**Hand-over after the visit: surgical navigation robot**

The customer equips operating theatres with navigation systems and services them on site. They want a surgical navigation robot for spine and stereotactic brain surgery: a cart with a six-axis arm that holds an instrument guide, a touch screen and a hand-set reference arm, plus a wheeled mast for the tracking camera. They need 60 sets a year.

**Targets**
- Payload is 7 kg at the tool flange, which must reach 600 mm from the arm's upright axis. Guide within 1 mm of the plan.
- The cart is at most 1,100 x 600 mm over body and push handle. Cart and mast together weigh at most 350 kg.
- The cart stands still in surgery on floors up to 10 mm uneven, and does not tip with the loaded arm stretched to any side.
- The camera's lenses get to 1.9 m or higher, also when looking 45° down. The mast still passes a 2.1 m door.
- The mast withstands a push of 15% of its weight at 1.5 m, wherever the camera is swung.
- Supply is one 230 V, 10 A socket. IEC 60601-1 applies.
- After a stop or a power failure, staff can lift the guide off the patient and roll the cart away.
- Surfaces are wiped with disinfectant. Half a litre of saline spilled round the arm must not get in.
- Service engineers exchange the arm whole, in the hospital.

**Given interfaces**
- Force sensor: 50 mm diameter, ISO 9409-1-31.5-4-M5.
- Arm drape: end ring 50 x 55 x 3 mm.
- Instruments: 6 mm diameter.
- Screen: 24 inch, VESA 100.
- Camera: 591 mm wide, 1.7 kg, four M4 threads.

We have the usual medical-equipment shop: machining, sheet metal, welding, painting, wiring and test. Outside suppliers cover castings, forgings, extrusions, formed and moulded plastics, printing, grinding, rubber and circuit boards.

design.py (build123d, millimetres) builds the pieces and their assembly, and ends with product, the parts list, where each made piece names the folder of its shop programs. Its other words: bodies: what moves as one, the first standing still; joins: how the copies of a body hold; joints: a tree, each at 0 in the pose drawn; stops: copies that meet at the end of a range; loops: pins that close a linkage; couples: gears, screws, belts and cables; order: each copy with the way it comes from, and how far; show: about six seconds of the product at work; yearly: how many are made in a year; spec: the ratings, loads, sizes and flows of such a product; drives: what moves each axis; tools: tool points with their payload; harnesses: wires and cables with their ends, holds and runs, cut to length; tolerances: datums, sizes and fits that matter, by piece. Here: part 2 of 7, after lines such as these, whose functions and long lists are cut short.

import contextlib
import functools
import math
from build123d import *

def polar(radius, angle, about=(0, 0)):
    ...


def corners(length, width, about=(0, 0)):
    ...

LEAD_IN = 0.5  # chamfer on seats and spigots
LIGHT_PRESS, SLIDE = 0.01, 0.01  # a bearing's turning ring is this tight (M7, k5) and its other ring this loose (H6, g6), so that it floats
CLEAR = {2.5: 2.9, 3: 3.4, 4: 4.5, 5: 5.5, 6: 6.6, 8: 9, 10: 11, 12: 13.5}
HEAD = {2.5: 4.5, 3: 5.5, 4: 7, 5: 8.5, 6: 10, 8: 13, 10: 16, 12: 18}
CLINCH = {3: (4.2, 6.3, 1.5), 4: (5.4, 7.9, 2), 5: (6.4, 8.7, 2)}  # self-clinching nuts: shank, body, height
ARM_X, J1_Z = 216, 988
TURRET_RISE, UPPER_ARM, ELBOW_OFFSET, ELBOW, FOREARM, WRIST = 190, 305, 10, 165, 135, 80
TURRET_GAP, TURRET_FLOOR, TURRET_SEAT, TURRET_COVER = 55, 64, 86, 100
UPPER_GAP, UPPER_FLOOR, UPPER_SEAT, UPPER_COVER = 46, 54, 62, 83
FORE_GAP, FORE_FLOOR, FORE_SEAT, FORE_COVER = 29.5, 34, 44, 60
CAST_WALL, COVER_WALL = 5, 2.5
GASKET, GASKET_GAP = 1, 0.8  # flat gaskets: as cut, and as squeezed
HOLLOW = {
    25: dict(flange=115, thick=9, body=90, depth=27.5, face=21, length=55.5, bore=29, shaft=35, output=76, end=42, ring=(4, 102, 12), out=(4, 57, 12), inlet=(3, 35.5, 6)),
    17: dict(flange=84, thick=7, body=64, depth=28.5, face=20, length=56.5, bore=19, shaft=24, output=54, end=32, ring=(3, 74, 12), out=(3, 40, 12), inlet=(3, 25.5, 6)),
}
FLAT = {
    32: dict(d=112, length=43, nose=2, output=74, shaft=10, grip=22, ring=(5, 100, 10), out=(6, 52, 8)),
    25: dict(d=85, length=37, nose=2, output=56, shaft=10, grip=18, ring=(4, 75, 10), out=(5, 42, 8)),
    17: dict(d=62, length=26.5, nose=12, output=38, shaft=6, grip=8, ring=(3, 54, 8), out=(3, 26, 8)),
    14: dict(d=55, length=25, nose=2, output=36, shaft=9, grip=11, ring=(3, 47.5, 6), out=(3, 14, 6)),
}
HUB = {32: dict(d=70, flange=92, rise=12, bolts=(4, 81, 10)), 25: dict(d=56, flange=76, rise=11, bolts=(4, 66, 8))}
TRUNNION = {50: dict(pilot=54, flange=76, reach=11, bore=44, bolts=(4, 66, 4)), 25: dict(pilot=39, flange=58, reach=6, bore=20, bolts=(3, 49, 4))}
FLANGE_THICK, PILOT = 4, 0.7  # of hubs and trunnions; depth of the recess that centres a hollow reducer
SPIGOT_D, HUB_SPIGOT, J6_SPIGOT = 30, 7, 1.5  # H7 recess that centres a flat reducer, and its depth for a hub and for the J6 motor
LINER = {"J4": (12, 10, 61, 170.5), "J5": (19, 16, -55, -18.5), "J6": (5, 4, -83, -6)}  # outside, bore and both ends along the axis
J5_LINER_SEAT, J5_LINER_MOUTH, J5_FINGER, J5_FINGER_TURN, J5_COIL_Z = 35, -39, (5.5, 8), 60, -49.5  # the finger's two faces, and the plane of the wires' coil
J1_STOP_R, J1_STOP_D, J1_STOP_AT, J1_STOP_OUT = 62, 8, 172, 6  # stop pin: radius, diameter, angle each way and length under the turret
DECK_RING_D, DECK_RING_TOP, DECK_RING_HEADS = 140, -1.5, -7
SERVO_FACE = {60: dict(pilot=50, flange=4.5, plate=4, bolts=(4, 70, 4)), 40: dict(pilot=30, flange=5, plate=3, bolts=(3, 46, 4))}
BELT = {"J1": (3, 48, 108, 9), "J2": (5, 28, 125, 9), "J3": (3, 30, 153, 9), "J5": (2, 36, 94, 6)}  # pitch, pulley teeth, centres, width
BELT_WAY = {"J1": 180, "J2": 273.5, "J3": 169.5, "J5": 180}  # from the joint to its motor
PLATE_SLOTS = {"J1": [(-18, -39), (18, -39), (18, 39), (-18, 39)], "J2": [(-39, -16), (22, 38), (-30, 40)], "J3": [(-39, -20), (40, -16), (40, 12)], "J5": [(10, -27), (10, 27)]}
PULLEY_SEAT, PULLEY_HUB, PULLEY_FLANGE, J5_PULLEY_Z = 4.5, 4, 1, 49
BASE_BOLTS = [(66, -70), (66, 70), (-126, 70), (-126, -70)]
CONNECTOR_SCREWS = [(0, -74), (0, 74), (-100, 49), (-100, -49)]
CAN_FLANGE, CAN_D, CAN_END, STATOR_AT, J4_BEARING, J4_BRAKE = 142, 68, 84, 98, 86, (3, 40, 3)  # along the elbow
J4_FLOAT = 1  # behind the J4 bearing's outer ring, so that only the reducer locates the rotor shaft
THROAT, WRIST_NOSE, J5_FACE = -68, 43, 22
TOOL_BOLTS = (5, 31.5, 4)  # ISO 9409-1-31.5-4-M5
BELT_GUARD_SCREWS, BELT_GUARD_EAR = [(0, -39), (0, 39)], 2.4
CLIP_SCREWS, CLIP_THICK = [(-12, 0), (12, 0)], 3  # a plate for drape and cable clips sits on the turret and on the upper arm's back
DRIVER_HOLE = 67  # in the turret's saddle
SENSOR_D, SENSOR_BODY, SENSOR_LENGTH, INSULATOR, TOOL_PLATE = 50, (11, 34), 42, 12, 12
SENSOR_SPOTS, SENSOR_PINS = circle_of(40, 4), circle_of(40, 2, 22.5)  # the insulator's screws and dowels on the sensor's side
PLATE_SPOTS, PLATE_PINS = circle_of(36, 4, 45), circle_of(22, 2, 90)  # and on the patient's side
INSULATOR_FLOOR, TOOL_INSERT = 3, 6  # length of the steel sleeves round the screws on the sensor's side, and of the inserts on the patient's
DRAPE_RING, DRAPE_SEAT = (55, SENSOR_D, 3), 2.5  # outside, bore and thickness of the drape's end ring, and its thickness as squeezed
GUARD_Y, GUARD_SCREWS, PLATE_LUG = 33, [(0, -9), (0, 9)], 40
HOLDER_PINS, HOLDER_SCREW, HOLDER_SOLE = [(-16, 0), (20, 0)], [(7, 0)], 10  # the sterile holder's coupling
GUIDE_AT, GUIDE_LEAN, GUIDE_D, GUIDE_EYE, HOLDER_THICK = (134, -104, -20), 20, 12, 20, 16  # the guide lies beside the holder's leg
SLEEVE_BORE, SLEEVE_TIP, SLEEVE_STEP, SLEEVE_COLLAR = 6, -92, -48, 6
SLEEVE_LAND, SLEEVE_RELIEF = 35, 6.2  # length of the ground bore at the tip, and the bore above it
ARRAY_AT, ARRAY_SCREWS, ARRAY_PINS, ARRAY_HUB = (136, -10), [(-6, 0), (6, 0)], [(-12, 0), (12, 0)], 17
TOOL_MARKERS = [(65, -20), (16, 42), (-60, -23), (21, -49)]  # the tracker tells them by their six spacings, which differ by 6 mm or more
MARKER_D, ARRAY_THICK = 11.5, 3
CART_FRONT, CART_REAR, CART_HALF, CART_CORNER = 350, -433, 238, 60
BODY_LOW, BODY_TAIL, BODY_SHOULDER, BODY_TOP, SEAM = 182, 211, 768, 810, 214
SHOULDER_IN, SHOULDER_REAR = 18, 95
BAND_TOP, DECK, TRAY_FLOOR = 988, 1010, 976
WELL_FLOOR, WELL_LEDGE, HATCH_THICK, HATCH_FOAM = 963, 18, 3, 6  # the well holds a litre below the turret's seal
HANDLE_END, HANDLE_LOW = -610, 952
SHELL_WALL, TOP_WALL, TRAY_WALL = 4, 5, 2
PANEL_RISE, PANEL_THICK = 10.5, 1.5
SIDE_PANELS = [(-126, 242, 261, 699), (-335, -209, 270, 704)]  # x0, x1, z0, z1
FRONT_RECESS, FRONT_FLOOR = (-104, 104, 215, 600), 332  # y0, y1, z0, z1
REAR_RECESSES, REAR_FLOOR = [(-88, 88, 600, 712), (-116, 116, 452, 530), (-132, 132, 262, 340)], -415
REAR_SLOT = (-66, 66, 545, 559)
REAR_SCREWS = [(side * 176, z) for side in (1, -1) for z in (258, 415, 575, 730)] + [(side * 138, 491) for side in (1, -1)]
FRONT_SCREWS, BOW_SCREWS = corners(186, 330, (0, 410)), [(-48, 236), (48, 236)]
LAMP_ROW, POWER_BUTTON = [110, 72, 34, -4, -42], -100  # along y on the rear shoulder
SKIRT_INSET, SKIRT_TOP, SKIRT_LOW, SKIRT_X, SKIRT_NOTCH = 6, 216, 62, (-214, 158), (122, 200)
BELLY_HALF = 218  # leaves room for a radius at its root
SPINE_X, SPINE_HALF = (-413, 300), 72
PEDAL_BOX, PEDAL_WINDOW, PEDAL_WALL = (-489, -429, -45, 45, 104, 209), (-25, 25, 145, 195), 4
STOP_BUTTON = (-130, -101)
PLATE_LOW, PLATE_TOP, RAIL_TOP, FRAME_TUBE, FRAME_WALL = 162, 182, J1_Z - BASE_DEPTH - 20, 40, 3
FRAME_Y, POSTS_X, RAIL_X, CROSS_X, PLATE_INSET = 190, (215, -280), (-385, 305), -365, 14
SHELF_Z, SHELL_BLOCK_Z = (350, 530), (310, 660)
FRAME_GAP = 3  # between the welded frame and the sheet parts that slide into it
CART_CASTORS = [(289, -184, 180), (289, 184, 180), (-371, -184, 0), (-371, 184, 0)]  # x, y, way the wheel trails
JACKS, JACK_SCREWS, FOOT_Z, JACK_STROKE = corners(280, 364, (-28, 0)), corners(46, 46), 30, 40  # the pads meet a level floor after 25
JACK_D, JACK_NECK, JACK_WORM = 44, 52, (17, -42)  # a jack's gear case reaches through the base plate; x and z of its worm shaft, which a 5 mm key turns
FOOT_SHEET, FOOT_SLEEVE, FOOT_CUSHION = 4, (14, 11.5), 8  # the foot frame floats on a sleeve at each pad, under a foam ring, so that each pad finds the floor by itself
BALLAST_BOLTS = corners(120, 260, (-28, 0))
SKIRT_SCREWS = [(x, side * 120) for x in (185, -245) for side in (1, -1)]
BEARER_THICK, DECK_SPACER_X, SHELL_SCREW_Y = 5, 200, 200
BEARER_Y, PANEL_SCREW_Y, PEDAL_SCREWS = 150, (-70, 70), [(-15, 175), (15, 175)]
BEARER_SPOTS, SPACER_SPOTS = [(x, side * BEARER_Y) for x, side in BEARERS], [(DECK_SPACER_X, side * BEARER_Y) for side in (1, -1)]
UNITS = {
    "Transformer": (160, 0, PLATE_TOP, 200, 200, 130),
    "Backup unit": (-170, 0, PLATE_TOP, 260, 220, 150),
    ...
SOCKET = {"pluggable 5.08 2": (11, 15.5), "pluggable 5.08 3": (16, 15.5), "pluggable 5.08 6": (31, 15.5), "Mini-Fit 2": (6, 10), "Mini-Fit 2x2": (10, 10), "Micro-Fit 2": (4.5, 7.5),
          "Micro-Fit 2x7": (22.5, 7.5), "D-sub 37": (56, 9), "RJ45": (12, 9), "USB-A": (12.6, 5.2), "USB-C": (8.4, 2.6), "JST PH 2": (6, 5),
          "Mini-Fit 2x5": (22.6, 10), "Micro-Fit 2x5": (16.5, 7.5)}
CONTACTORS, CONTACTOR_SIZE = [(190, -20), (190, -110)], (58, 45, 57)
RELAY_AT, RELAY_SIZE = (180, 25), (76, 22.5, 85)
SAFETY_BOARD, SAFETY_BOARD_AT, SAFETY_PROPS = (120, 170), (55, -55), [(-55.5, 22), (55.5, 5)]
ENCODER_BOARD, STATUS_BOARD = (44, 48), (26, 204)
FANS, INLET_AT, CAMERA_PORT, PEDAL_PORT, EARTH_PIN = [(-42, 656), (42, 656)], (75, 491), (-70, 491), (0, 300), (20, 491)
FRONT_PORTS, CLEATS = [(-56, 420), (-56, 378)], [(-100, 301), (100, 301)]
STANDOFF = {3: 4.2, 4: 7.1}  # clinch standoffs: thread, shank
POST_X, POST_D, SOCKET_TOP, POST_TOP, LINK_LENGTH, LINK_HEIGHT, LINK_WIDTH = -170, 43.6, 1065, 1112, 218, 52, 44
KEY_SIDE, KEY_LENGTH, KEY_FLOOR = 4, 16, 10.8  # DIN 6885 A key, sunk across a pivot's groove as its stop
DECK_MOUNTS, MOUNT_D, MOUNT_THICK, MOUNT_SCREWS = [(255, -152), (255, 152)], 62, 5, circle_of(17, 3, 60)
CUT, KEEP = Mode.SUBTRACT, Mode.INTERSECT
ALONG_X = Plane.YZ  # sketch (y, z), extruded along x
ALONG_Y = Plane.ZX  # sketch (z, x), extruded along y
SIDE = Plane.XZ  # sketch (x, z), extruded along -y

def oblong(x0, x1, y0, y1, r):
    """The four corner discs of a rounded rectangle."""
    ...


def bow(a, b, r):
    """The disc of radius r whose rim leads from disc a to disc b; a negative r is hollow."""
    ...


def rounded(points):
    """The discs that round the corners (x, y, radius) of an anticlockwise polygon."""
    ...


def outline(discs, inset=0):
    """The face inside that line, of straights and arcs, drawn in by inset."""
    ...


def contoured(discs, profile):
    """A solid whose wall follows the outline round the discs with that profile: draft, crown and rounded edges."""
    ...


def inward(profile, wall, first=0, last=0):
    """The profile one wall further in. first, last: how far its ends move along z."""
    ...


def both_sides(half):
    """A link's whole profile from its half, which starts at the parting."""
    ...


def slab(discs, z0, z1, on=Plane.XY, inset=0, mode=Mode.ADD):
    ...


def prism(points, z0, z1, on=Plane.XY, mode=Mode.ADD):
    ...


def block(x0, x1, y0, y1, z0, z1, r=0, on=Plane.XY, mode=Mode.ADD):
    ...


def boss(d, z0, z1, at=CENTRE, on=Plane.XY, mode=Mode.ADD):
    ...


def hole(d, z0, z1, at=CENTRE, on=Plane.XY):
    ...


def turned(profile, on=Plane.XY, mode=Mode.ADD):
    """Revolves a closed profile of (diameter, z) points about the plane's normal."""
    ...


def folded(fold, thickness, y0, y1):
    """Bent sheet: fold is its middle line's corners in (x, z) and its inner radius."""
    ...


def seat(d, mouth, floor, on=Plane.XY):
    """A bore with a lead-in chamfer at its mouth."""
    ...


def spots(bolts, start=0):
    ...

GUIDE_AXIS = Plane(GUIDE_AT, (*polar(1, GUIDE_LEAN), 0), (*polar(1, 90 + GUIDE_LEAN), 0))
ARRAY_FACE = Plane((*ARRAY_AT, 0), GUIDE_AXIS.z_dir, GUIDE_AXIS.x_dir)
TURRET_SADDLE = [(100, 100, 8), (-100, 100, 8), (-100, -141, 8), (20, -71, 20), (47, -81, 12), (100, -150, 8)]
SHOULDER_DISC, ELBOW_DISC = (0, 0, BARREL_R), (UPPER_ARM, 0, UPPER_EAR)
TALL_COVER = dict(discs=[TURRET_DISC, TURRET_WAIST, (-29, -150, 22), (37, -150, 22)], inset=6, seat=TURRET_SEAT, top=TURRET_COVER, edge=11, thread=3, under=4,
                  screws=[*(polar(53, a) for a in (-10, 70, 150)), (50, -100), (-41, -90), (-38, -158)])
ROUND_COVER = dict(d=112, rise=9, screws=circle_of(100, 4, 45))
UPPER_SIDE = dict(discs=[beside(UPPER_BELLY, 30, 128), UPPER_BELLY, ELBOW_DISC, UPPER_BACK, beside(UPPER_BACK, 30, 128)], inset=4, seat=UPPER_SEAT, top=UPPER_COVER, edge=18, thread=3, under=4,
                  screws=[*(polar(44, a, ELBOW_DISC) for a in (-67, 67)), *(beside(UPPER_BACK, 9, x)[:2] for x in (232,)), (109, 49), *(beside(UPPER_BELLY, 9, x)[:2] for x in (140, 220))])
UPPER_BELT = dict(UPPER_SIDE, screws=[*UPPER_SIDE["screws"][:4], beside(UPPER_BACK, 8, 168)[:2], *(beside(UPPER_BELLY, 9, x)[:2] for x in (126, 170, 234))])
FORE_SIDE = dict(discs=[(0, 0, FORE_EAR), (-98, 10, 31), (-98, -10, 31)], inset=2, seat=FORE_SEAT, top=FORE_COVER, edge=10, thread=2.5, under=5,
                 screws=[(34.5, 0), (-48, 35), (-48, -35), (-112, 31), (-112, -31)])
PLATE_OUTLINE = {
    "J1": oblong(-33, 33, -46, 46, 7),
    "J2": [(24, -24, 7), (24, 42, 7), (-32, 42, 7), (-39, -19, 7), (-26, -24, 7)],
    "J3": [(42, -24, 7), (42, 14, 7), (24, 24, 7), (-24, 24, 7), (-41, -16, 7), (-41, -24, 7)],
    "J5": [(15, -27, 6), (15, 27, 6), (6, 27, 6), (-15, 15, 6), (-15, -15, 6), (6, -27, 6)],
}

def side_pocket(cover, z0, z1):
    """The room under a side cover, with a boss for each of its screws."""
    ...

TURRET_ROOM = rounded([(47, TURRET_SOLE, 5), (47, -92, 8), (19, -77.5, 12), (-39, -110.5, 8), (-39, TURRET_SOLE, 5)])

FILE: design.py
# ---------------------------------------------------------------- arm: covers


def side_cover(cover, side, clear):
    """A domed cover with sunk screws. clear: diameter and height that the joint needs under it."""
    inset, low, top, edge, thread = (cover[k] for k in ("inset", "seat", "top", "edge", "thread"))
    lean = (top - low) / 7

    def dome(wall, start):
        return contoured(cover["discs"], [(inset + wall, start), (inset + lean + wall, top - wall, edge - wall), (inset + lean + edge, top - wall)])

    with BuildPart() as room:
        add(dome(COVER_WALL, low - 1))
        hole(3 * thread + 1, low - 1, top, cover["screws"])
    with BuildPart() as shell:
        add(dome(0, low + GASKET_GAP))
        add(room.part, mode=CUT)
        hole(clear[0], low, clear[1], [clear[2]])
        hole(CLEAR[thread], low, top, cover["screws"])
        for at in cover["screws"]:  # each head lies in a scallop that opens to the rim
            rim = outline(cover["discs"]).outer_wire().closest_points(Vertex(*at, 0))[0]
            slab([(*p, HEAD[thread] / 2 + 0.4) for p in (at, (rim.X, rim.Y))], low + cover["under"], top, mode=CUT)
        if side < 0:
            mirror(about=Plane.XY, mode=Mode.REPLACE)
    return shell.part


def make_turret_belt_cover():
    return side_cover(TALL_COVER, 1, (40, TURRET_SEAT + 5, (0, 0)))


def make_turret_round_cover():
    d, rise = ROUND_COVER["d"], ROUND_COVER["rise"]
    with BuildPart() as cover:
        boss(d, GASKET_GAP, rise)
        fillet(cover.edges().sort_by(Axis.Z)[-1], rise - 2)
        hole(90, 0, rise - COVER_WALL)
        hole(CLEAR[3], 0, rise, ROUND_COVER["screws"])
        hole(HEAD[3] + 0.8, 4, rise, ROUND_COVER["screws"])
    return cover.part


def make_upper_belt_cover():
    return side_cover(UPPER_BELT, 1, (76, UPPER_SEAT + 1, ELBOW_DISC[:2]))


def make_upper_cable_cover():
    return side_cover(UPPER_SIDE, -1, (76, UPPER_SEAT + 1, ELBOW_DISC[:2]))


def make_forearm_belt_cover():
    return side_cover(FORE_SIDE, 1, (63, FORE_SEAT + 5, (0, 0)))


def make_forearm_cable_cover():
    return side_cover(FORE_SIDE, -1, (40, FORE_SEAT + 1, (0, 0)))


def cover_gasket(cover):
    with BuildPart() as gasket:
        slab(cover["discs"], 0, GASKET, inset=cover["inset"])
        add(side_pocket(cover, 0, GASKET), mode=CUT)
        hole(cover["thread"] + 0.1, 0, GASKET, cover["screws"])
    return gasket.part


def make_turret_gasket():
    return cover_gasket(TALL_COVER)


def make_upper_belt_gasket():
    return cover_gasket(UPPER_BELT)


def make_upper_cable_gasket():
    return cover_gasket(UPPER_SIDE)


def make_forearm_gasket():
    with BuildPart() as gasket:
        add(cover_gasket(FORE_SIDE))
        hole(FLAT[17]["d"] + 1, 0, GASKET)
    return gasket.part


def make_round_gasket():
    with BuildPart() as gasket:
        boss(ROUND_COVER["d"], 0, GASKET)
        hole(90, 0, GASKET)
        hole(CLEAR[3], 0, GASKET, ROUND_COVER["screws"])
    return gasket.part


def make_saddle_plug():
    """Shuts the driver's way in, flush with the turret's saddle."""
    with BuildPart() as plug:
        boss(DRIVER_HOLE - 0.3, -120, -60, on=ALONG_Y)
        slab(rounded(TURRET_SADDLE), -TURRET_GAP, TURRET_GAP, mode=CUT)
        slab(TURRET_ROOM, -TURRET_GAP, TURRET_GAP, mode=CUT)
        chamfer(plug.edges(Select.LAST).filter_by(GeomType.LINE, reverse=True), 1.5)
    return plug.part


CLIP_OUTLINE = [(*p, 6.5) for p in CLIP_SCREWS]


def make_clip_plate():
    with BuildPart() as plate:
        slab(CLIP_OUTLINE, 0, CLIP_THICK)
        hole(CLEAR[4], 0, CLIP_THICK, CLIP_SCREWS)
    return plate.part


def make_j1_belt_guard():
    with BuildPart() as guard:
        block(-33, 60, -33, 33, 0, 25, 5)
        slab([(*p, 5) for p in BELT_GUARD_SCREWS], 0, BELT_GUARD_EAR)
        block(-31, 70, -31, 31, 0, 23, 3, mode=CUT)
        hole(135, 0, 25, [(BELT["J1"][2], 0)])
        hole(CLEAR[3], 0, BELT_GUARD_EAR, BELT_GUARD_SCREWS)
    return guard.part


# ---------------------------------------------------------------- arm: turned and cut pieces


def make_deck_ring():
    """Stands up round the J1 reducer, clamps the well's floor on the base and carries the turret's seal. The ends of its track stop J1."""
    unit = HOLLOW[25]
    skirt, shoulder = HATCH_THICK + GASKET_GAP - unit["face"], unit["thick"] - unit["face"]
    with BuildPart() as ring:
        turned([(unit["flange"] + 1, skirt), (DECK_RING_D, skirt), (DECK_RING_D, DECK_RING_TOP - 1), (DECK_RING_D - 2, DECK_RING_TOP), (unit["body"] + 0.2, DECK_RING_TOP),
                (unit["body"] + 0.2, shoulder), (unit["flange"] + 1, shoulder)])
        hole(CLEAR[4], shoulder, 0, spots(unit["ring"]))
        hole(HEAD[4] + 0.8, DECK_RING_HEADS, 0, spots(unit["ring"]))
        with BuildSketch(Plane.XY.offset(DECK_RING_TOP)):
            SlotArc(Edge.make_circle(J1_STOP_R, start_angle=0, end_angle=J1_STOP_AT), J1_STOP_D + 0.6)
            mirror(about=Plane.XZ)
        extrude(amount=-J1_STOP_OUT, mode=CUT)
    return ring.part


def hub(size):
    """Ties a flat reducer's output to the fork's ear and holds the drive shaft's two bearings."""
    d, flange, rise, bolts = HUB[size].values()
    top, out = rise + FLANGE_THICK, FLAT[size]["out"]
    with BuildPart() as part:
        turned([(0, -HUB_SPIGOT), (SPIGOT_D - 1, -HUB_SPIGOT), (SPIGOT_D - 0.02, LEAD_IN - HUB_SPIGOT), (SPIGOT_D - 0.02, 0), (d - 1, 0), (d - 0.05, LEAD_IN), (d - 0.05, rise), (flange, rise), (flange, top), (0, top)])
        seat(22 + SLIDE, -HUB_SPIGOT, 6 - HUB_SPIGOT)  # bearings 6900
        seat(22 + SLIDE, top, top - 6)
        hole(19, -HUB_SPIGOT, top)
        hole(CLEAR[bolts[0]], rise, top, spots(bolts))
        hole(CLEAR[out[0]], 0, top, spots(out))
        hole(HEAD[out[0]] + 1, 9, top, spots(out))
    return part.part


def make_shoulder_hub():
    return hub(32)


def make_elbow_hub():
    return hub(25)


def trunnion(journal):
    """The hollow pin on a fork's far side: it passes the wires and carries the support bearing, whose inner ring has 1 mm to float toward the shoulder."""
    pilot, flange, reach, bore, bolts = TRUNNION[journal].values()
    end = reach + 7
    with BuildPart() as part:
        turned([(bore + 3, -FLANGE_THICK), (flange, -FLANGE_THICK), (flange, 0), (pilot - 0.02, 0), (pilot - 0.02, reach - 1),
                (journal - SLIDE, reach - 1), (journal - SLIDE, end - LEAD_IN), (journal - 1, end), (bore + 2, end), (bore, end - 1), (bore, 1.5 - FLANGE_THICK)])
        hole(CLEAR[bolts[0]], -FLANGE_THICK, 0, spots(bolts, 45))
    return part.part


def make_trunnion():
    return trunnion(50)


def make_wrist_trunnion():
    return trunnion(25)


PULLEY_LENGTH = PULLEY_HUB + 2 * PULLEY_FLANGE + 10


def drive_shaft(size):
    """From the pulley to the wave generator, with a collar between its bearings; z = 0 is the reducer's output face."""
    low, top, journal = 1 - FLAT[size]["length"], HUB[size]["rise"] + FLANGE_THICK, 10 + LIGHT_PRESS
    end = top + PULLEY_LENGTH
    with BuildPart() as shaft:
        turned([(0, low), (9, low), (9.98, low + LEAD_IN), (9.98, -HUB_SPIGOT - LEAD_IN), (journal, -HUB_SPIGOT), (journal, 6 - HUB_SPIGOT), (12, 6 - HUB_SPIGOT),
                (12, top - 6), (journal, top - 6), (journal, top), (9.98, top + LEAD_IN), (9.98, end - LEAD_IN), (9, end), (0, end)])
        block(3.98, 8, -8, 8, low, -HUB_SPIGOT, mode=CUT)
        block(3.98, 8, -8, 8, top, end, mode=CUT)
        hole(4, end, end - 10)
        hole(4, low, low + 10)
    return shaft.part


def make_shoulder_shaft():
    return drive_shaft(32)


def make_elbow_shaft():
    return drive_shaft(25)


def motor_plate(axis, frame):
    """Carries a motor; its slots run along the belt, to tension it."""
    face = SERVO_FACE[frame]
    thread = face["bolts"][0]
    with BuildPart() as plate:
        slab(PLATE_OUTLINE[axis], 0, face["plate"])
        hole(face["pilot"] + 0.3, 0, face["plate"])
        hole(CLEAR[thread], 0, face["plate"], spots(face["bolts"], 45))
        if axis == "J1":
            hole(3, 0, face["plate"], BELT_GUARD_SCREWS)
        for at in PLATE_SLOTS[axis]:
            slab([(*polar(end, BELT_WAY[axis], at), CLEAR[thread] / 2) for end in (-1.5, 1.5)], 0, face["plate"], mode=CUT)
    return plate.part


def make_j1_motor_plate():
    return motor_plate("J1", 60)


def make_j2_motor_plate():
    return motor_plate("J2", 60)


def make_j3_motor_plate():
    return motor_plate("J3", 60)


def make_j5_motor_plate():
    return motor_plate("J5", 40)


def tube(outer, inner, length):
    with BuildPart() as part:
        boss(outer, 0, length)
        hole(inner, 0, length)
    return part.part


def make_j1_liner():
    return tube(25, 22, 88)


def liner(axis):
    """Keeps the wires off a hollow rotor: bonded at its front, borne at its rear, and countersunk at both mouths."""
    outer, bore, low, high = LINER[axis]
    flare = 0.3 * (outer - bore)
    with BuildPart() as part:
        turned([(outer, low), (outer, high), (bore + 2 * flare, high), (bore, high - flare), (bore, low + flare), (bore + 2 * flare, low)])
    return part.part


def make_j4_liner():
    return liner("J4")


def make_j5_liner():
    """Turns with the wrist inside the trunnion. The wires are tied to its finger, and coil round it like a clock spring."""
    outer, bore, low, high = LINER["J5"]
    with BuildPart() as part:
        turned([(outer, J5_LINER_MOUTH), (outer, high - 1.8), (J5_LINER_SEAT - 0.2, high - 1.8), (J5_LINER_SEAT - 0.2, high), (bore + 2, high), (bore, high - 1),
                (bore, J5_LINER_MOUTH + 0.5), (bore + 1, J5_LINER_MOUTH)])
        block(*J5_FINGER, -5.5, 5.5, low, J5_LINER_MOUTH + 8, 1)
    return part.part


def make_j6_liner():
    return liner("J6")


def make_j4_motor_can():
    unit = HOLLOW[17]
    top = ELBOW - unit["face"]
    with BuildPart() as can:
        turned([(0, CAN_END), (CAN_D - 1, CAN_END), (CAN_D - 0.02, CAN_END + LEAD_IN), (CAN_D - 0.02, CAN_FLANGE), (unit["flange"], CAN_FLANGE), (unit["flange"], top), (0, top)])
        seat(unit["body"], top, 115)
        seat(60.05, 115, STATOR_AT)
        hole(58, J4_BEARING + 5, STATOR_AT)
        seat(26 + SLIDE, J4_BEARING + 5, J4_BEARING - J4_FLOAT)  # bearing 6803
        hole(23, CAN_END, J4_BEARING)
        hole(CLEAR[3], CAN_FLANGE, top, spots(unit["ring"], 15))
        hole(3, CAN_END, J4_BEARING + 5, spots(J4_BRAKE, 90))
        hole(4.5, CAN_END, J4_BEARING + 5, [(0, -26)])  # stator leads
    return can.part


J4_INPUT_END = ELBOW + 1 - HOLLOW[17]["length"]


def make_j4_rotor_shaft():
    with BuildPart() as shaft:
        turned([(13, 66), (16, 66), (16.98, 66.5), (16.98, J4_BEARING - 1), (17 + LIGHT_PRESS, J4_BEARING - 0.5), (17 + LIGHT_PRESS, J4_BEARING + 5),
                (19, J4_BEARING + 5), (19, STATOR_AT - 1), (32.95, STATOR_AT - 1), (32.95, J4_INPUT_END),
                (18.98, J4_INPUT_END), (18.98, J4_INPUT_END + 2), (18, J4_INPUT_END + 2.5), (13, J4_INPUT_END + 2.5)])
        hole(CLEAR[3], STATOR_AT - 1, J4_INPUT_END, spots(HOLLOW[17]["inlet"], 15))
        block(7.8, 12, -8, 8, 65, CAN_END - 1, mode=CUT)  # drives the brake disc
    return shaft.part


FLANGE_LENGTH = WRIST - WRIST_NOSE - 3 - FLAT[14]["length"]
FLANGE_DOWEL = [(TOOL_BOLTS[1] / 2, 0)]


def make_tool_flange():
    """ISO 9409-1-31.5-4-M5: 40 h8 outside, 20 H7 pilot, 5 H7 dowel."""
    with BuildPart() as flange:
        turned([(0, -FLANGE_LENGTH), (36, -FLANGE_LENGTH), (36, -FLANGE_LENGTH - 1.5), (40, -FLANGE_LENGTH - 1.5), (40, -LEAD_IN), (39, 0), (0, 0)])
        seat(20, 0, -6)
        hole(5.1, -FLANGE_LENGTH, 0)
        hole(CLEAR[3], -FLANGE_LENGTH, 0, spots(FLAT[14]["out"]))
        hole(5, -7.5, 0, spots(TOOL_BOLTS, 45))
        hole(5, -6, 0, FLANGE_DOWEL)
    return flange.part


# ---------------------------------------------------------------- tool

GUARD_SPOTS = [(side * GUARD_Y + y, z) for side in (1, -1) for y, z in GUARD_SCREWS]
PLATE_BACK = SENSOR_LENGTH + INSULATOR
HOLDER_FOOT = PLATE_BACK + TOOL_PLATE


def make_tool_insulator():
    """Glass-cloth laminate that parts the tool from the arm: no screw or dowel goes through it, and the two sides' metal is 8 mm apart over its surface."""
    with BuildPart() as disc:
        boss(SENSOR_D, 0, INSULATOR)
        boss(DRAPE_RING[0], 0, INSULATOR - DRAPE_SEAT)
        hole(6.1, 0, INSULATOR, SENSOR_SPOTS)
        hole(8.2, INSULATOR_FLOOR, INSULATOR, SENSOR_SPOTS)
        hole(3, 0, 6, SENSOR_PINS)
        hole(6, INSULATOR - TOOL_INSERT - 2, INSULATOR, PLATE_SPOTS)
        hole(3, INSULATOR - 6, INSULATOR, PLATE_PINS)
    return disc.part


def make_insulator_sleeve():
    """Takes a screw's preload past the insulator, which its flange holds down."""
    with BuildPart() as sleeve:
        boss(6, 0, INSULATOR_FLOOR)
        boss(8, INSULATOR_FLOOR, INSULATOR_FLOOR + 1)
        hole(4.2, 0, INSULATOR_FLOOR + 1)
    return sleeve.part


def make_tool_plate():
    """The sterile adapter: it squeezes the drape's end ring, its screws are sealed, and the holder's dowels and knob end in blind holes."""
    with BuildPart() as plate:
        slab([(30, -10, 10), (30, 10, 10), (20.5, 31.5, -8.5), (9, PLATE_LUG - 3, 3), (-9, PLATE_LUG - 3, 3), (-20.5, 31.5, -8.5), (-30, 10, 10), (-30, -10, 10), (0, 0, 27)], 0, TOOL_PLATE)
        hole(CLEAR[4], 0, TOOL_PLATE, PLATE_SPOTS + GUARD_SPOTS)
        hole(8, 5, TOOL_PLATE, PLATE_SPOTS + GUARD_SPOTS)
        hole(3.02, 0, 6, PLATE_PINS)
        hole(5, TOOL_PLATE - 7, TOOL_PLATE, HOLDER_PINS)
        hole(6, TOOL_PLATE - 9, TOOL_PLATE, HOLDER_SCREW)
        hole(4, PLATE_LUG - 13, PLATE_LUG, [(TOOL_PLATE / 2, 0)], ALONG_Y)  # clamp screw for accessories
    return plate.part


def make_sensor_guard():
    with BuildPart() as bar:
        block(-4, 4, -15, 15, -50, 0)
        hole(4, -10, 0, GUARD_SCREWS)
    return bar.part

def make_guide_holder():
    """Comes off with its marker frame for sterilising, and goes on the sterile adapter by a round and a diamond pin."""

    def eye(u, v, r):
        return *tuple(GUIDE_AXIS.from_local_coords((u, 0, v)))[:2], r

    def horn(u, v, r):
        return *tuple(ARRAY_FACE.from_local_coords((u, 0, v)))[:2], r

    half, side, instep = HOLDER_THICK / 2, GUIDE_EYE / 2, HOLDER_FOOT + HOLDER_SOLE
    with BuildPart() as holder:
        slab(rounded([(HOLDER_FOOT, -22, 1), (instep, -22, 6), eye(-1, 91, 5.5), eye(-6, 12, 20), eye(-side, 2, 3), eye(-side, -GUIDE_EYE, 2), eye(side, -GUIDE_EYE, 2), eye(side, 2, 3), eye(5, 12, 20),
                      eye(13, 76, 5.5), horn(-ARRAY_HUB, 0, 1), horn(ARRAY_HUB, 0, 1), horn(ARRAY_HUB, -12, 4), (104, -4, 12), (instep, -4, 5.5), (instep, 26, 3), (HOLDER_FOOT, 26, 1)]), -half, half)
        slab(rounded([eye(u, v, 2) for u, v in corners(GUIDE_EYE, GUIDE_EYE, (0, -side))]), GUIDE_AT[2] - side, -half)
        hole(GUIDE_D, -GUIDE_EYE, 0, on=GUIDE_AXIS)  # H7 seat of the guide sleeve
        hole(4, -side, 0, on=Plane(GUIDE_AXIS.from_local_coords((0, 0, -side)), z_dir=GUIDE_AXIS.x_dir))
        hole(3, -8, 0, ARRAY_SCREWS, ARRAY_FACE)
        hole(3, -8, 0, ARRAY_PINS, ARRAY_FACE)
        for at in HOLDER_PINS:
            seat(5.02, HOLDER_FOOT, HOLDER_FOOT + 7, ALONG_X.shift_origin((0, *at)))
        hole(CLEAR[6], HOLDER_FOOT, instep, HOLDER_SCREW, ALONG_X)
    return holder.part


def guide_sleeve(stock=0):
    """Drops into the holder from above, onto its collar. stock: what is left on the seat's and the bore's diameters for grinding."""
    bore, shank = SLEEVE_BORE - stock, GUIDE_D - 0.02 + stock
    with BuildPart() as sleeve:
        turned([(bore, SLEEVE_TIP), (8.5, SLEEVE_TIP), (10, SLEEVE_TIP + 4), (10, SLEEVE_STEP - 2), (shank, SLEEVE_STEP), (shank, 0), (16, 0), (16, SLEEVE_COLLAR - 1), (14, SLEEVE_COLLAR),
                (SLEEVE_RELIEF, SLEEVE_COLLAR), (SLEEVE_RELIEF, SLEEVE_TIP + SLEEVE_LAND), (bore, SLEEVE_TIP + SLEEVE_LAND)])
    return sleeve.part


def make_guide_sleeve():
    return guide_sleeve()


def truss(nodes, hub_r, bar, thick):
    """A light frame: bars round the nodes, and a spoke from each to the middle."""
    slab([(*p, bar / 2) for p in nodes], 0, thick)
    for a, b in zip(nodes, nodes[1:] + nodes[:1]):
        slab(rounded([(*p, bar / 2 + 1.5) for p in ((0, 0), a, b)]), 0, thick, inset=bar / 2, mode=CUT)
    boss(2 * hub_r, 0, thick)


def make_tool_array():
    with BuildPart() as frame:
        truss(TOOL_MARKERS[:2] + [(-41, 47)] + TOOL_MARKERS[2:], ARRAY_HUB, 5, ARRAY_THICK)
        boss(15, 0, ARRAY_THICK, TOOL_MARKERS)
        hole(3, 0, ARRAY_THICK, TOOL_MARKERS)
        hole(CLEAR[3], 0, ARRAY_THICK, ARRAY_SCREWS)
        hole(3.01, 0, ARRAY_THICK, ARRAY_PINS)
    return frame.part


# ---------------------------------------------------------------- cart: shells


def plan(rear=CART_REAR):
    """The cart's outline from above: bowed at the front, round at its corners."""
    y, r = CART_HALF - CART_CORNER, CART_CORNER
    front = (CART_FRONT - r, -y, r), (CART_FRONT - r, y, r)
    return [front[0], bow(*front, 1700), front[1], (rear + r, y, r), (rear + r, -y, r)]


SHOULDER_RISE = BODY_TOP - BODY_SHOULDER
REAR_SLOPE = Plane((CART_REAR + SHOULDER_REAR / 2, 0, BODY_SHOULDER + SHOULDER_RISE / 2), (SHOULDER_REAR, 0, SHOULDER_RISE), (-SHOULDER_RISE, 0, SHOULDER_REAR))
SIDE_HEM = rounded([(-470, 150, 1), (0, 150, 1), (0, BODY_LOW - 0.01, 1), (-210, BODY_LOW, 700), (-380, BODY_TAIL, 200), (-470, BODY_TAIL, 1)])


def raised(discs, rise, bevel, wall):
    """A bevelled plateau on both sides of the cart."""
    foot, edge = inward([(-2 * bevel - 2, CART_HALF - rise), (-4, CART_HALF + rise)], wall, -wall, -wall)
    add(SIDE * contoured(discs, both_sides([(foot[0] - 2, 0), foot, (*edge, 12 - wall), (3, edge[1])])))


def recess(area, floor, out, wall):
    """A dished field in an end shell."""
    add(ALONG_X * contoured(oblong(*area, 16), [(6, floor - out * wall), (-0.86 * wall, floor - out * wall, 3 + wall), (-0.86 * wall - 6, floor + out * (40 - wall))]), mode=CUT)
    fillet([e for e in edges(Select.LAST) if all(out * (v.X - floor) > 8 and area[2] - 15 < v.Z < area[3] + 15 for v in e.vertices())], 8 - wall)


@functools.cache
def cart_body(wall=0):
    def shoulder(z):
        part = (z - BODY_SHOULDER) / SHOULDER_RISE
        side, rear = (part * run + wall * math.hypot(1, run / SHOULDER_RISE) for run in (SHOULDER_IN, SHOULDER_REAR))
        return Pos(0, 0, z) * outline(plan(CART_REAR + rear - side), side).outer_wire()

    with BuildPart() as body:
        slab(plan(), BODY_SHOULDER - 12, BODY_TOP + 12, inset=wall)
        add(Solid.make_loft([shoulder(BODY_SHOULDER - 14), shoulder(BODY_TOP + 14)], True), mode=KEEP)
        slab(plan(), BODY_LOW - 14, BODY_SHOULDER - 12, inset=wall)
        fillet([e for e in body.edges() if all(abs(v.Z - BODY_SHOULDER) < 6 for v in e.vertices())], 14 - wall)
        for area in SIDE_PANELS:
            raised(oblong(*area, 10), PANEL_RISE, 19, wall)
        recess(FRONT_RECESS, FRONT_FLOOR, 1, wall)
        for area in REAR_RECESSES:
            recess(area, REAR_FLOOR, -1, wall)
    return body.part


def body_shell(x0, x1, y0, y1, low):
    add(cart_body())
    block(x0, x1, y0, y1, low, BODY_TOP - 1, mode=KEEP)
    add(cart_body(SHELL_WALL), mode=CUT)


def side_shell(side):
    with BuildPart() as shell:
        body_shell(-500, 500, -300, -SEAM, BODY_LOW)
        slab(SIDE_HEM, 0, 300, SIDE, mode=CUT)
        if side > 0:
            mirror(about=Plane.XZ, mode=Mode.REPLACE)
    return shell.part


def make_right_shell():
    return side_shell(-1)


def make_left_shell():
    return side_shell(1)


FRONT_WINDOW = oblong(-84, 84, 226, 580, 8)
REAR_WINDOWS = [*(oblong(y0 + 4, y1 - 4, z0 + 4, z1 - 4, 12) for y0, y1, z0, z1 in REAR_RECESSES), oblong(*REAR_SLOT, 5)]


def make_front_shell():
    with BuildPart() as shell:
        body_shell(280, 400, 0.6 - SEAM, SEAM - 0.6, BODY_LOW)
        slab(FRONT_WINDOW, 300, 400, ALONG_X, mode=CUT)
        hole(CLEAR[4], 300, FRONT_FLOOR, FRONT_SCREWS, ALONG_X)
    return shell.part


def make_rear_shell():
    with BuildPart() as shell:
        body_shell(-500, -280, 0.6 - SEAM, SEAM - 0.6, BODY_TAIL)
        for window in REAR_WINDOWS:
            slab(window, -450, -400, ALONG_X, mode=CUT)
        hole(CLEAR[4], -450, -400, REAR_SCREWS, ALONG_X)
        hole(9, -10, 1, [(0, y) for y in LAMP_ROW], REAR_SLOPE)
        hole(22, -10, 1, [(0, POWER_BUTTON)], REAR_SLOPE)
    return shell.part


def side_panel(area):
    with BuildPart() as panel:
        block(*area, 0, PANEL_THICK, 8)
    return panel.part


def make_wide_panel():
    return side_panel(SIDE_PANELS[0])


def make_narrow_panel():
    return side_panel(SIDE_PANELS[1])


def make_shell_block():
    """Drawn about its screw, which lies along x; z points to the shell."""
    with BuildPart() as post:
        block(-10, 10, -20, 20, -12, CART_HALF + PANEL_RISE - SHELL_WALL - SHELL_SCREW_Y)
        hole(5, -10, 10, on=ALONG_X)
    return post.part


SWOOP = rounded([(-700, HANDLE_LOW, 6), (-700, 780, 6), (420, 780, 6), (420, BODY_TOP, 6), (-332, BODY_TOP, 16), (-364, 922, 55), (-545, HANDLE_LOW, 150)])
TRAY, TRAY_PROFILE = oblong(-436, -232, -182, 182, 34), [(22, TRAY_FLOOR), (6, TRAY_FLOOR, 10), (0, DECK + 2)]
WELL = oblong(-70, ARM_X + 111, -113, 113, 108)
TOP_OPENING = oblong(-290, 312, -125, 125, 30)
HATCH_SCREWS = [polar(WELL[k][2] - 12, angle, WELL[k]) for k, angles in ((2, (90, 126, 162)), (3, (198, 234, 270))) for angle in angles]
HATCH_SCREWS += [(ARM_X - 100, side * HATCH_SCREWS[0][1]) for side in (1, -1)]  # ahead of these the deck ring holds the hatch down
PILLAR_D, PILLAR_HOLE = 25, 33  # 4 mm free round the pillars and the post's socket, for the weldment's and the moulding's scatter
DECK_HOLES = [(68, (POST_X, 0)), (22.5, STOP_BUTTON), *((PILLAR_HOLE, at) for at in DECK_MOUNTS)]


def basin(discs, profile, wall):
    """A dish with a rounded floor edge, wall larger all round."""
    (flat, floor), (foot, _, r), (rim, top) = profile
    return contoured(discs, [(flat, floor - wall), (foot - 0.85 * wall, floor - wall, r + min(wall, 0.8 * wall)), (rim - wall, top)])


@functools.cache
def top_body(wall=0):
    w = wall
    with BuildPart() as body:
        add(contoured(plan(HANDLE_END), [(1.2 + w, BODY_TOP - 10), (w - 0.5, 890, 2000), (1.3 + w, BAND_TOP - w, 9 - w), (22, BAND_TOP - w)]))
        slab(SWOOP, -300, 300, SIDE, -w, CUT)
        fillet(body.edges(Select.LAST).filter_by(Axis.Y, reverse=True) + body.edges(Select.LAST).sort_by(Axis.X)[:1], 8 - w)
        add(contoured(plan(-478), [(7.5 + 0.55 * w, BAND_TOP - w - 3), (13 + w, BAND_TOP + 2.5 - 0.55 * w), (15 + w, DECK - w, 9 - w), (30, DECK - w)]))
        raised([(222, 850, 12), (222, 920, 12), (-268, 892, 40)], 7, 14, w)
        block(-700, 400, -300, 300, BODY_TOP - 20, BODY_TOP + w, mode=CUT)
        add(contoured(oblong(-562, -488, -170, 170, 24), [(-9 - w, HANDLE_LOW - 14), (-w, HANDLE_LOW + 18, 30), (-6 - w, BAND_TOP + 1)]), mode=CUT)
        rims = body.edges(Select.LAST)
        fillet([e for e in rims if e.bounding_box().max.Z < HANDLE_LOW + w + 1] + rims.group_by(Axis.Z)[-1], 9 - w)
        add(basin(TRAY, TRAY_PROFILE, w), mode=CUT)
        fillet(body.edges(Select.LAST).group_by(Axis.Z)[-1], 2)
        add(basin(WELL, [(14, WELL_FLOOR), (2, WELL_FLOOR, 4), (0, DECK + 2)], w), mode=CUT)
        fillet(body.edges(Select.LAST).group_by(Axis.Z)[-1], 8 - w)
    return body.part


def make_top_shell():
    with BuildPart() as shell:
        add(top_body())
        add(top_body(TOP_WALL), mode=CUT)
        slab(TOP_OPENING, BODY_TOP - 1, BODY_TOP + 10, mode=CUT)
        hole(PILLAR_HOLE, BODY_TOP - 1, BODY_TOP + 10, DECK_MOUNTS)
        hole(CLEAR[6], BODY_TOP - 1, BODY_TOP + 10, BEARER_SPOTS + SPACER_SPOTS)
        slab(WELL, WELL_FLOOR - 10, DECK, inset=WELL_LEDGE, mode=CUT)  # passes the foot of the whole arm
        hole(5, WELL_FLOOR - 10, DECK, HATCH_SCREWS)
        for d, at in DECK_HOLES:
            hole(d, DECK - 20, DECK + 1, [at])
    return shell.part


def make_deck_hatch():
    """The well's floor. It is clamped on the arm's base, and comes out with the arm."""
    with BuildPart() as hatch:
        slab(WELL, 0, HATCH_THICK, inset=5)
        hole(HOLLOW[25]["flange"] + 0.6, 0, HATCH_THICK, [(ARM_X, 0)])
        hole(7.5, 0, HATCH_THICK, HATCH_SCREWS)
    return hatch.part


def make_hatch_gasket():  # closed-cell foam, squeezed by a third
    with BuildPart() as gasket:
        slab(WELL, 0, HATCH_FOAM, inset=6)
        slab(WELL, 0, HATCH_FOAM, inset=WELL_LEDGE, mode=CUT)
        hole(CLEAR[4], 0, HATCH_FOAM, HATCH_SCREWS)
    return gasket.part


def make_ring_gasket():
    return tube(DECK_RING_D, HOLLOW[25]["flange"] + 1, GASKET)


def make_mount_gasket():
    """Stuck on the deck and stretched round the pillar, so that it seals at any height of the moulding."""
    return tube(MOUNT_D, PILLAR_D - 0.8, GASKET)


def make_post_gasket():
    return tube(80, 58.6, 2 * GASKET)


def make_clamp_strip():
    """Lies inside the top shell, and clamps its floor on the frame."""
    at = [(x, 0) for x, y in BEARER_SPOTS + SPACER_SPOTS if y > 0]
    with BuildPart() as strip:
        block(at[0][0] - 20, at[-1][0] + 20, -20, 20, 0, 6, 5)
        hole(6, 0, 6, at)
    return strip.part


def make_deck_spacer():
    return tube(25, 11, BODY_TOP - RAIL_TOP - 20)


def make_tray():
    with BuildPart() as tray:
        add(basin(TRAY, TRAY_PROFILE, -0.1))
        add(basin(TRAY, TRAY_PROFILE, -0.1 - TRAY_WALL), mode=CUT)
        block(-500, 0, -250, 250, DECK, DECK + 10, mode=CUT)
    return tray.part


SKIRT_FLOOR = PLATE_LOW - SHELL_WALL
BELLY_SIDE = [(SPINE_X[1], SPINE_HALF, 20), (SKIRT_X[1], SPINE_HALF, 12), (SKIRT_X[1], BELLY_HALF, 20), (SKIRT_X[0], BELLY_HALF, 20), (SKIRT_X[0], SPINE_HALF, 12), (SPINE_X[0], SPINE_HALF, 20)]
BELLY = rounded(BELLY_SIDE + [(x, -y, r) for x, y, r in BELLY_SIDE[::-1]])


@functools.cache
def skirt_body(wall=0):
    with BuildPart() as body:
        add(contoured(plan(), [(30, SKIRT_FLOOR + wall), (SKIRT_INSET + 1.5 + wall, SKIRT_FLOOR + wall, 8 - wall), (SKIRT_INSET - 2 + wall, SKIRT_TOP + 10)]))
        add(contoured(BELLY, [(16, SKIRT_LOW - 10 + wall), (5 + wall, SKIRT_LOW - 10 + wall, 8 - wall), (wall - 1, SKIRT_FLOOR + 10)]))
        fillet([e for e in body.edges(Select.LAST) if abs(e.center().Z - SKIRT_FLOOR - wall) < 0.1], 3 + wall)
    return body.part


def make_skirt():
    with BuildPart() as skirt:
        add(skirt_body())
        add(skirt_body(SHELL_WALL), mode=CUT)
        block(-500, 500, -300, 300, SKIRT_TOP, SKIRT_TOP + 20, mode=CUT)
        block(300, 400, -SKIRT_NOTCH[0], SKIRT_NOTCH[0], SKIRT_NOTCH[1], SKIRT_TOP, mode=CUT)  # clears the front recess
        block(-500, 500, -300, 300, 0, SKIRT_LOW, mode=CUT)
        hole(56, SKIRT_FLOOR, PLATE_LOW, [c[:2] for c in CART_CASTORS])
        hole(CLEAR[5], SKIRT_FLOOR, PLATE_LOW, SKIRT_SCREWS)
        hole(13, CART_REAR, CART_REAR + PLATE_INSET, PEDAL_SCREWS, ALONG_X)
        for x, y in JACKS:  # ways in for the key that winds a jack up by hand
            hole(9, y, math.copysign(CART_HALF, y), [(PLATE_TOP + JACK_WORM[1], x - math.copysign(JACK_WORM[0], x))], ALONG_Y)
    return skirt.part


def make_cable_cleat():
    with BuildPart() as cleat:
        slab([(0, -14, 9), (0, 14, 9)], 0, 36)
        slab([(0, -12, 21), (0, 12, 21)], 36, 42)
        fillet(cleat.edges().group_by(Axis.Z)[-1], 3)
        hole(5, 0, 10, [(0, -12), (0, 12)])
    return cleat.part


# ---------------------------------------------------------------- cart: frame


def unit_feet(length, width, about=(0, 0)):
    return corners(length + 14, width - 24, about)


def feet_on(z):
    return [p for x, y, level, length, width, _ in UNITS.values() if level == z for p in unit_feet(length, width, (x, y))]


FRONT_PANEL_X, REAR_PANEL_X = FRONT_FLOOR - SHELL_WALL - 1, REAR_FLOOR + SHELL_WALL + 1
FRONT_FIXING, REAR_FIXING = [(300, y) for y in PANEL_SCREW_Y], [(CROSS_X, y) for y in PANEL_SCREW_Y]
ARM_BOLTS = [(ARM_X + x, y) for x, y in BASE_BOLTS]


def make_base_plate():
    with BuildPart() as plate:
        slab(plan(), PLATE_LOW, PLATE_TOP, inset=PLATE_INSET)
        hole(12, PLATE_LOW, PLATE_TOP, [c[:2] for c in CART_CASTORS])
        hole(JACK_D + 1, PLATE_LOW, PLATE_TOP, JACKS)
        hole(10, PLATE_LOW, PLATE_TOP, BALLAST_BOLTS)
        hole(6, PLATE_LOW, PLATE_TOP, [(x + u, y + v) for x, y in JACKS for u, v in JACK_SCREWS])
        hole(5, PLATE_LOW, PLATE_LOW + 12, SKIRT_SCREWS)
        hole(5, CART_REAR, CART_REAR + PLATE_INSET + 14, PEDAL_SCREWS, ALONG_X)
        hole(4, PLATE_TOP - 11, PLATE_TOP, feet_on(PLATE_TOP) + FRONT_FIXING + REAR_FIXING)
    return plate.part


def make_ballast_plate():
    with BuildPart() as plate:
        block(-196, 140, -155, 155, 0, 20, 15)
        hole(CLEAR[10], 0, 20, BALLAST_BOLTS)
    return plate.part


def frame_tube(z0, z1, on=Plane.XY):
    half = FRAME_TUBE / 2
    block(-half, half, -half, half, z0, z1, 4, on)
    slab(oblong(-half, half, -half, half, 4), z0, z1, on, FRAME_WALL, CUT)


def make_frame_post():
    with BuildPart() as post:
        frame_tube(PLATE_TOP, RAIL_TOP - FRAME_TUBE)
        hole(CLEAR[5], -30, 30, [(SHELL_SCREW_Y - FRAME_Y, z) for z in SHELL_BLOCK_Z], ALONG_X)
        hole(7, 0, 30, [(0, z - 16) for z in SHELF_Z], SIDE)  # oversize, for the scatter of the weldment
        hole(11, -30, 0, [(0, z - 16) for z in SHELF_Z], SIDE)  # passes the heads of the shelf screws
    return post.part


def make_side_rail():
    with BuildPart() as rail:
        frame_tube(*RAIL_X, ALONG_X)
    return rail.part


def make_cross_rail():
    with BuildPart() as rail:
        frame_tube(FRAME_TUBE / 2 - FRAME_Y, FRAME_Y - FRAME_TUBE / 2, ALONG_Y)
        hole(3, 0, 30, [(0, y) for y in PANEL_SCREW_Y])
    return rail.part


def make_arm_plate():
    with BuildPart() as plate:
        block(45, 312, -FRAME_Y - 8, FRAME_Y + 8, 0, 20, 12)
        block(ARM_X - 70, ARM_X + 50, -84, 84, 0, 20, 12, mode=CUT)
        block(ARM_X - 114, ARM_X, -60, 60, 0, 20, 10, mode=CUT)
        hole(CLEAR[10], 0, 20, ARM_BOLTS + SPACER_SPOTS)
        hole(CLEAR[8], 0, 20, DECK_MOUNTS)
        hole(4, 0, 11, FRONT_FIXING)
    return plate.part


def make_post_plate():
    with BuildPart() as plate:
        block(-50, 50, -FRAME_Y - 8, FRAME_Y + 8, 0, 10, 8)
        hole(40, 0, 10)
    return plate.part


SOCKET_SCREWS = [(0, SOCKET_TOP - 12), (0, SOCKET_TOP - 38)]


def make_post_socket():
    with BuildPart() as socket:
        boss(60, RAIL_TOP + 10, SOCKET_TOP)
        hole(44, RAIL_TOP + 10, SOCKET_TOP)
        hole(6, 0, 40, SOCKET_SCREWS, ALONG_X)
    return socket.part


MOUNT_SEAT = DECK + GASKET_GAP


def make_deck_pillar():
    low = RAIL_TOP + 20
    with BuildPart() as pillar:
        boss(PILLAR_D, low, MOUNT_SEAT)
        hole(8, low, low + 20)
        hole(8, MOUNT_SEAT - 18, MOUNT_SEAT)
        hole(3, MOUNT_SEAT - 8, MOUNT_SEAT, MOUNT_SCREWS)
    return pillar.part


BEARER_FOLD = [(y, RAIL_TOP + BEARER_THICK / 2) for y in (FRAME_Y + 16, FRAME_Y - 16)] + [(y, BODY_TOP - BEARER_THICK / 2) for y in (FRAME_Y - 16, BEARER_Y - 16)], 5
SHELF_HALF = FRAME_Y - FRAME_TUBE / 2 - FRAME_GAP
SHELF_FOLD = [(1 - SHELF_HALF, -28), (1 - SHELF_HALF, -1), (SHELF_HALF - 1, -1), (SHELF_HALF - 1, -28)], 2
FOOT_HALF = BELLY_HALF - 13
FOOT_FOLD = [(-FOOT_HALF, SKIRT_LOW + 42), (-FOOT_HALF, FOOT_Z + 2), (FOOT_HALF, FOOT_Z + 2), (FOOT_HALF, SKIRT_LOW + 42)], 4
TAIL_HALF = SPINE_HALF - 13
TAIL_FOLD = [(-TAIL_HALF, SKIRT_LOW + 42), (-TAIL_HALF, FOOT_Z + 5.5), (TAIL_HALF, FOOT_Z + 5.5), (TAIL_HALF, SKIRT_LOW + 42)], 3
FRONT_FOLD = [(286, PLATE_TOP + 1), (FRONT_PANEL_X, PLATE_TOP + 1), (FRONT_PANEL_X, RAIL_TOP - FRAME_GAP - 1), (292, RAIL_TOP - FRAME_GAP - 1)], 2
REAR_FOLD = [(CROSS_X + 12, PLATE_TOP + 1), (REAR_PANEL_X, PLATE_TOP + 1), (REAR_PANEL_X, RAIL_TOP + 1), (CROSS_X + 12, RAIL_TOP + 1)], 2


def make_top_bearer():
    with BuildPart() as bearer:
        folded(BEARER_FOLD, BEARER_THICK, -28, 28)
        hole(CLEAR[10], BODY_TOP - BEARER_THICK, BODY_TOP, [(BEARER_Y, 0)])
    return bearer.part


def board_holes(size, about=(0, 0)):
    return corners(size[0] - 9, size[1] - 9, about)


SAFETY_HOLES = board_holes(SAFETY_BOARD) + SAFETY_PROPS
CONTACTOR_FEET = [(x + u * (size[0] / 2 + 6), y) for places, size in ((CONTACTORS, CONTACTOR_SIZE), ([RELAY_AT], RELAY_SIZE)) for x, y in places for u in (1, -1)]


def shelf(nuts, studs=()):
    """Drawn with the cart's length along -y."""
    with BuildPart() as tray:
        folded(SHELF_FOLD, 2, -POSTS_X[0] - 22, -POSTS_X[1] + 22)
        hole(CLINCH[5][0], -FRAME_Y, FRAME_Y, [(-x, -16) for x in POSTS_X], ALONG_X)
        hole(CLINCH[4][0], -2, 0, [(y, -x) for x, y in nuts])
        if studs:
            hole(STANDOFF[3], -2, 0, [(y, -x) for x, y in studs])
    return tray.part


def make_lower_shelf():
    return shelf(feet_on(SHELF_Z[0]))


def make_upper_shelf():
    return shelf(feet_on(SHELF_Z[1]) + CONTACTOR_FEET, [(SAFETY_BOARD_AT[0] + x, SAFETY_BOARD_AT[1] + y) for x, y in SAFETY_HOLES])


def make_frame_shim():
    """Cut from sheets 1 to 5 thick, and picked to fill the gap at each screw; the nominal one is drawn."""
    with BuildPart() as shim:
        block(-7, 7, -15, 15, 0, FRAME_GAP, 2)
        hole(7, 0, FRAME_GAP)
    return shim.part


def make_foot_frame():
    """Drawn with the cart's length along -y."""
    with BuildPart() as foot:
        folded(FOOT_FOLD, FOOT_SHEET, 14 - SKIRT_X[1], -14 - SKIRT_X[0])
        hole(FOOT_SLEEVE[0] + 2, FOOT_Z, FOOT_Z + FOOT_SHEET, [(y, -x) for x, y in JACKS])
    return foot.part


def make_foot_sleeve():
    return tube(FOOT_SLEEVE[0], 8.3, FOOT_SLEEVE[1])


def make_foot_cushion():  # its hole hugs the sleeve
    return tube(26, FOOT_SLEEVE[0] - 0.5, FOOT_CUSHION)


def foot_channel(x0, x1):
    """Drawn with the cart's length along -y."""
    with BuildPart() as channel:
        folded(TAIL_FOLD, 3, -x1, -x0)
    return channel.part


def make_foot_tail():
    return foot_channel(SPINE_X[0] + 17, SKIRT_X[0] + 54)


def make_foot_nose():
    return foot_channel(SKIRT_X[1] - 54, SPINE_X[1] - 17)


def perforation(y0, y1, z0, z1, pitch):
    rows = range(int((z1 - z0) / pitch) + 1)
    return [(y, z0 + row * pitch) for row in rows for k in range(int((y1 - y0) / pitch) + 1) if (y := y0 + (k + row % 2 / 2) * pitch) <= y1]


def make_vent_panel():
    with BuildPart() as panel:
        folded(FRONT_FOLD, 2, -108, 108)
        hole(5.5, 300, 340, perforation(-39, 78, 252, 570, 13) + perforation(-78, -45, 252, 345, 13), ALONG_X)
        hole(CLEAR[4], 300, 340, BOW_SCREWS, ALONG_X)
        hole(CLINCH[4][0], 300, 340, FRONT_SCREWS, ALONG_X)
        for y, z in FRONT_PORTS:
            block(y - 6, y + 6, z - 13, z + 13, 300, 340, 2, ALONG_X, CUT)
        hole(CLEAR[4], PLATE_TOP, PLATE_TOP + 2, FRONT_FIXING)
        for x, y in FRONT_FIXING:
            slab([(x, y + v, CLEAR[4] / 2) for v in (-2, 2)], RAIL_TOP - FRAME_GAP - 2, RAIL_TOP, mode=CUT)
    return panel.part


FAN_SCREWS, INLET_SCREWS = corners(71.5, 71.5), [(-20, 0), (20, 0)]


def make_rear_panel():
    a, b = REAR_PANEL_X - 1, REAR_PANEL_X + 1
    fan_screws = [(y + u, z + v) for y, z in FANS for u, v in FAN_SCREWS]
    with BuildPart() as panel:
        folded(REAR_FOLD, 2, -188, 188)
        hole(6.5, a, b, [p for p in perforation(-76.5, 76.5, 620, 692, 9) if all(math.dist(p, q) > 9 for q in fan_screws)], ALONG_X)
        hole(CLEAR[4], a, b, fan_screws, ALONG_X)
        hole(STANDOFF[4], a, b, REAR_SCREWS, ALONG_X)
        block(INLET_AT[0] - 13.75, INLET_AT[0] + 13.75, INLET_AT[1] - 23.75, INLET_AT[1] + 23.75, a, b, 1.5, ALONG_X, CUT)  # IEC 60320 C14 module
        hole(CLINCH[3][0], a, b, [(INLET_AT[0] + u, INLET_AT[1]) for u, _ in INLET_SCREWS], ALONG_X)
        hole(22, a, b, [CAMERA_PORT, PEDAL_PORT], ALONG_X)
        hole(6.5, a, b, [EARTH_PIN], ALONG_X)
        hole(CLEAR[4], a, b, [(y, z + v) for y, z in CLEATS for v in (-12, 12)], ALONG_X)
        hole(CLEAR[4], PLATE_TOP, PLATE_TOP + 2, REAR_FIXING)
        hole(CLEAR[3], RAIL_TOP, RAIL_TOP + 2, REAR_FIXING)
    return panel.part


def make_pedal_holder():
    back, front, _, _, low, top = PEDAL_BOX
    with BuildPart() as holder:
        block(*PEDAL_BOX, 7)
        slab(oblong(*PEDAL_BOX[:4], 7), low + PEDAL_WALL, top, inset=PEDAL_WALL, mode=CUT)
        block(*PEDAL_WINDOW, back, back + PEDAL_WALL, 8, ALONG_X, CUT)
        for side in (1, -1):  # heels that take a kick against the skirt
            prism([(front, low), (SPINE_X[0] + 1.8, low), (SPINE_X[0] - 0.6, low + 46), (front, low + 46)], side * 34, side * 38, SIDE)
        boss(12, front, CART_REAR + PLATE_INSET, PEDAL_SCREWS, ALONG_X)
        hole(CLEAR[5], front - PEDAL_WALL, CART_REAR + PLATE_INSET, PEDAL_SCREWS, ALONG_X)
    return holder.part


ARM_SOCKET_X, ENCODER_BOARD_X, D_SUB_SCREWS = 16, -42, [(0, -31.75), (0, 31.75)]
MOTOR_SOCKETS = {"Power socket": ((38, 20), "Mini-Fit 2x5"), "Wrist socket": ((38, -20), "Micro-Fit 2x5"), "Release socket": ((-25, 42), "Micro-Fit 2")}
EARTH_BAR_AT, EARTH_BAR_SCREWS, BATTERY_AT = (-5, 16), [(0, -26), (0, 26)], (-10, -41)


def make_connector_plate():
    with BuildPart() as plate:
        block(-66, 46, -80, 80, -2, 0, 10)
        block(-111, 0, -57, 57, -2, 0, 8)
        hole(CLEAR[4], -2, 0, CONNECTOR_SCREWS)
        block(ARM_SOCKET_X - 6, ARM_SOCKET_X + 6, -28.5, 28.5, -2, 0, 2, mode=CUT)  # D-sub 37
        hole(CLEAR[3], -2, 0, [(ARM_SOCKET_X, y) for _, y in D_SUB_SCREWS])
        hole(STANDOFF[3], -2, 0, board_holes(ENCODER_BOARD, (ENCODER_BOARD_X, 0)))
        for (x, y), kind in MOTOR_SOCKETS.values():
            along, across = (size / 2 + 1.4 for size in SOCKET[kind])
            block(x - across, x + across, y - along, y + along, -2, 0, mode=CUT)
        hole(CLEAR[4], -2, 0, EARTH_BAR_SCREWS, Plane((*EARTH_BAR_AT, 0)))
        hole(22.3, -2, 0, [BATTERY_AT])
    return plate.part


def bare_board(size, holes):
    with BuildPart() as board:
        block(-size[0] / 2, size[0] / 2, -size[1] / 2, size[1] / 2, 0, 1.6)
        hole(3.2, 0, 1.6, holes)
    return board.part


STATUS_Y, STATUS_HOLES = 34, [(0, 95), (0, 19), (0, -95)]


def make_safety_board():
    return bare_board(SAFETY_BOARD, SAFETY_HOLES)


def make_encoder_board():
    return bare_board(ENCODER_BOARD, board_holes(ENCODER_BOARD))


def make_status_board():
    return bare_board(STATUS_BOARD, STATUS_HOLES)


def make_board_boss():
    with BuildPart() as post:
        boss(10, 0, 8)
        hole(3, 0, 8)
    return post.part


# ---------------------------------------------------------------- monitor arm


KEY_OUTLINE = [(side * (KEY_LENGTH - KEY_SIDE) / 2, 0, KEY_SIDE / 2) for side in (1, -1)]
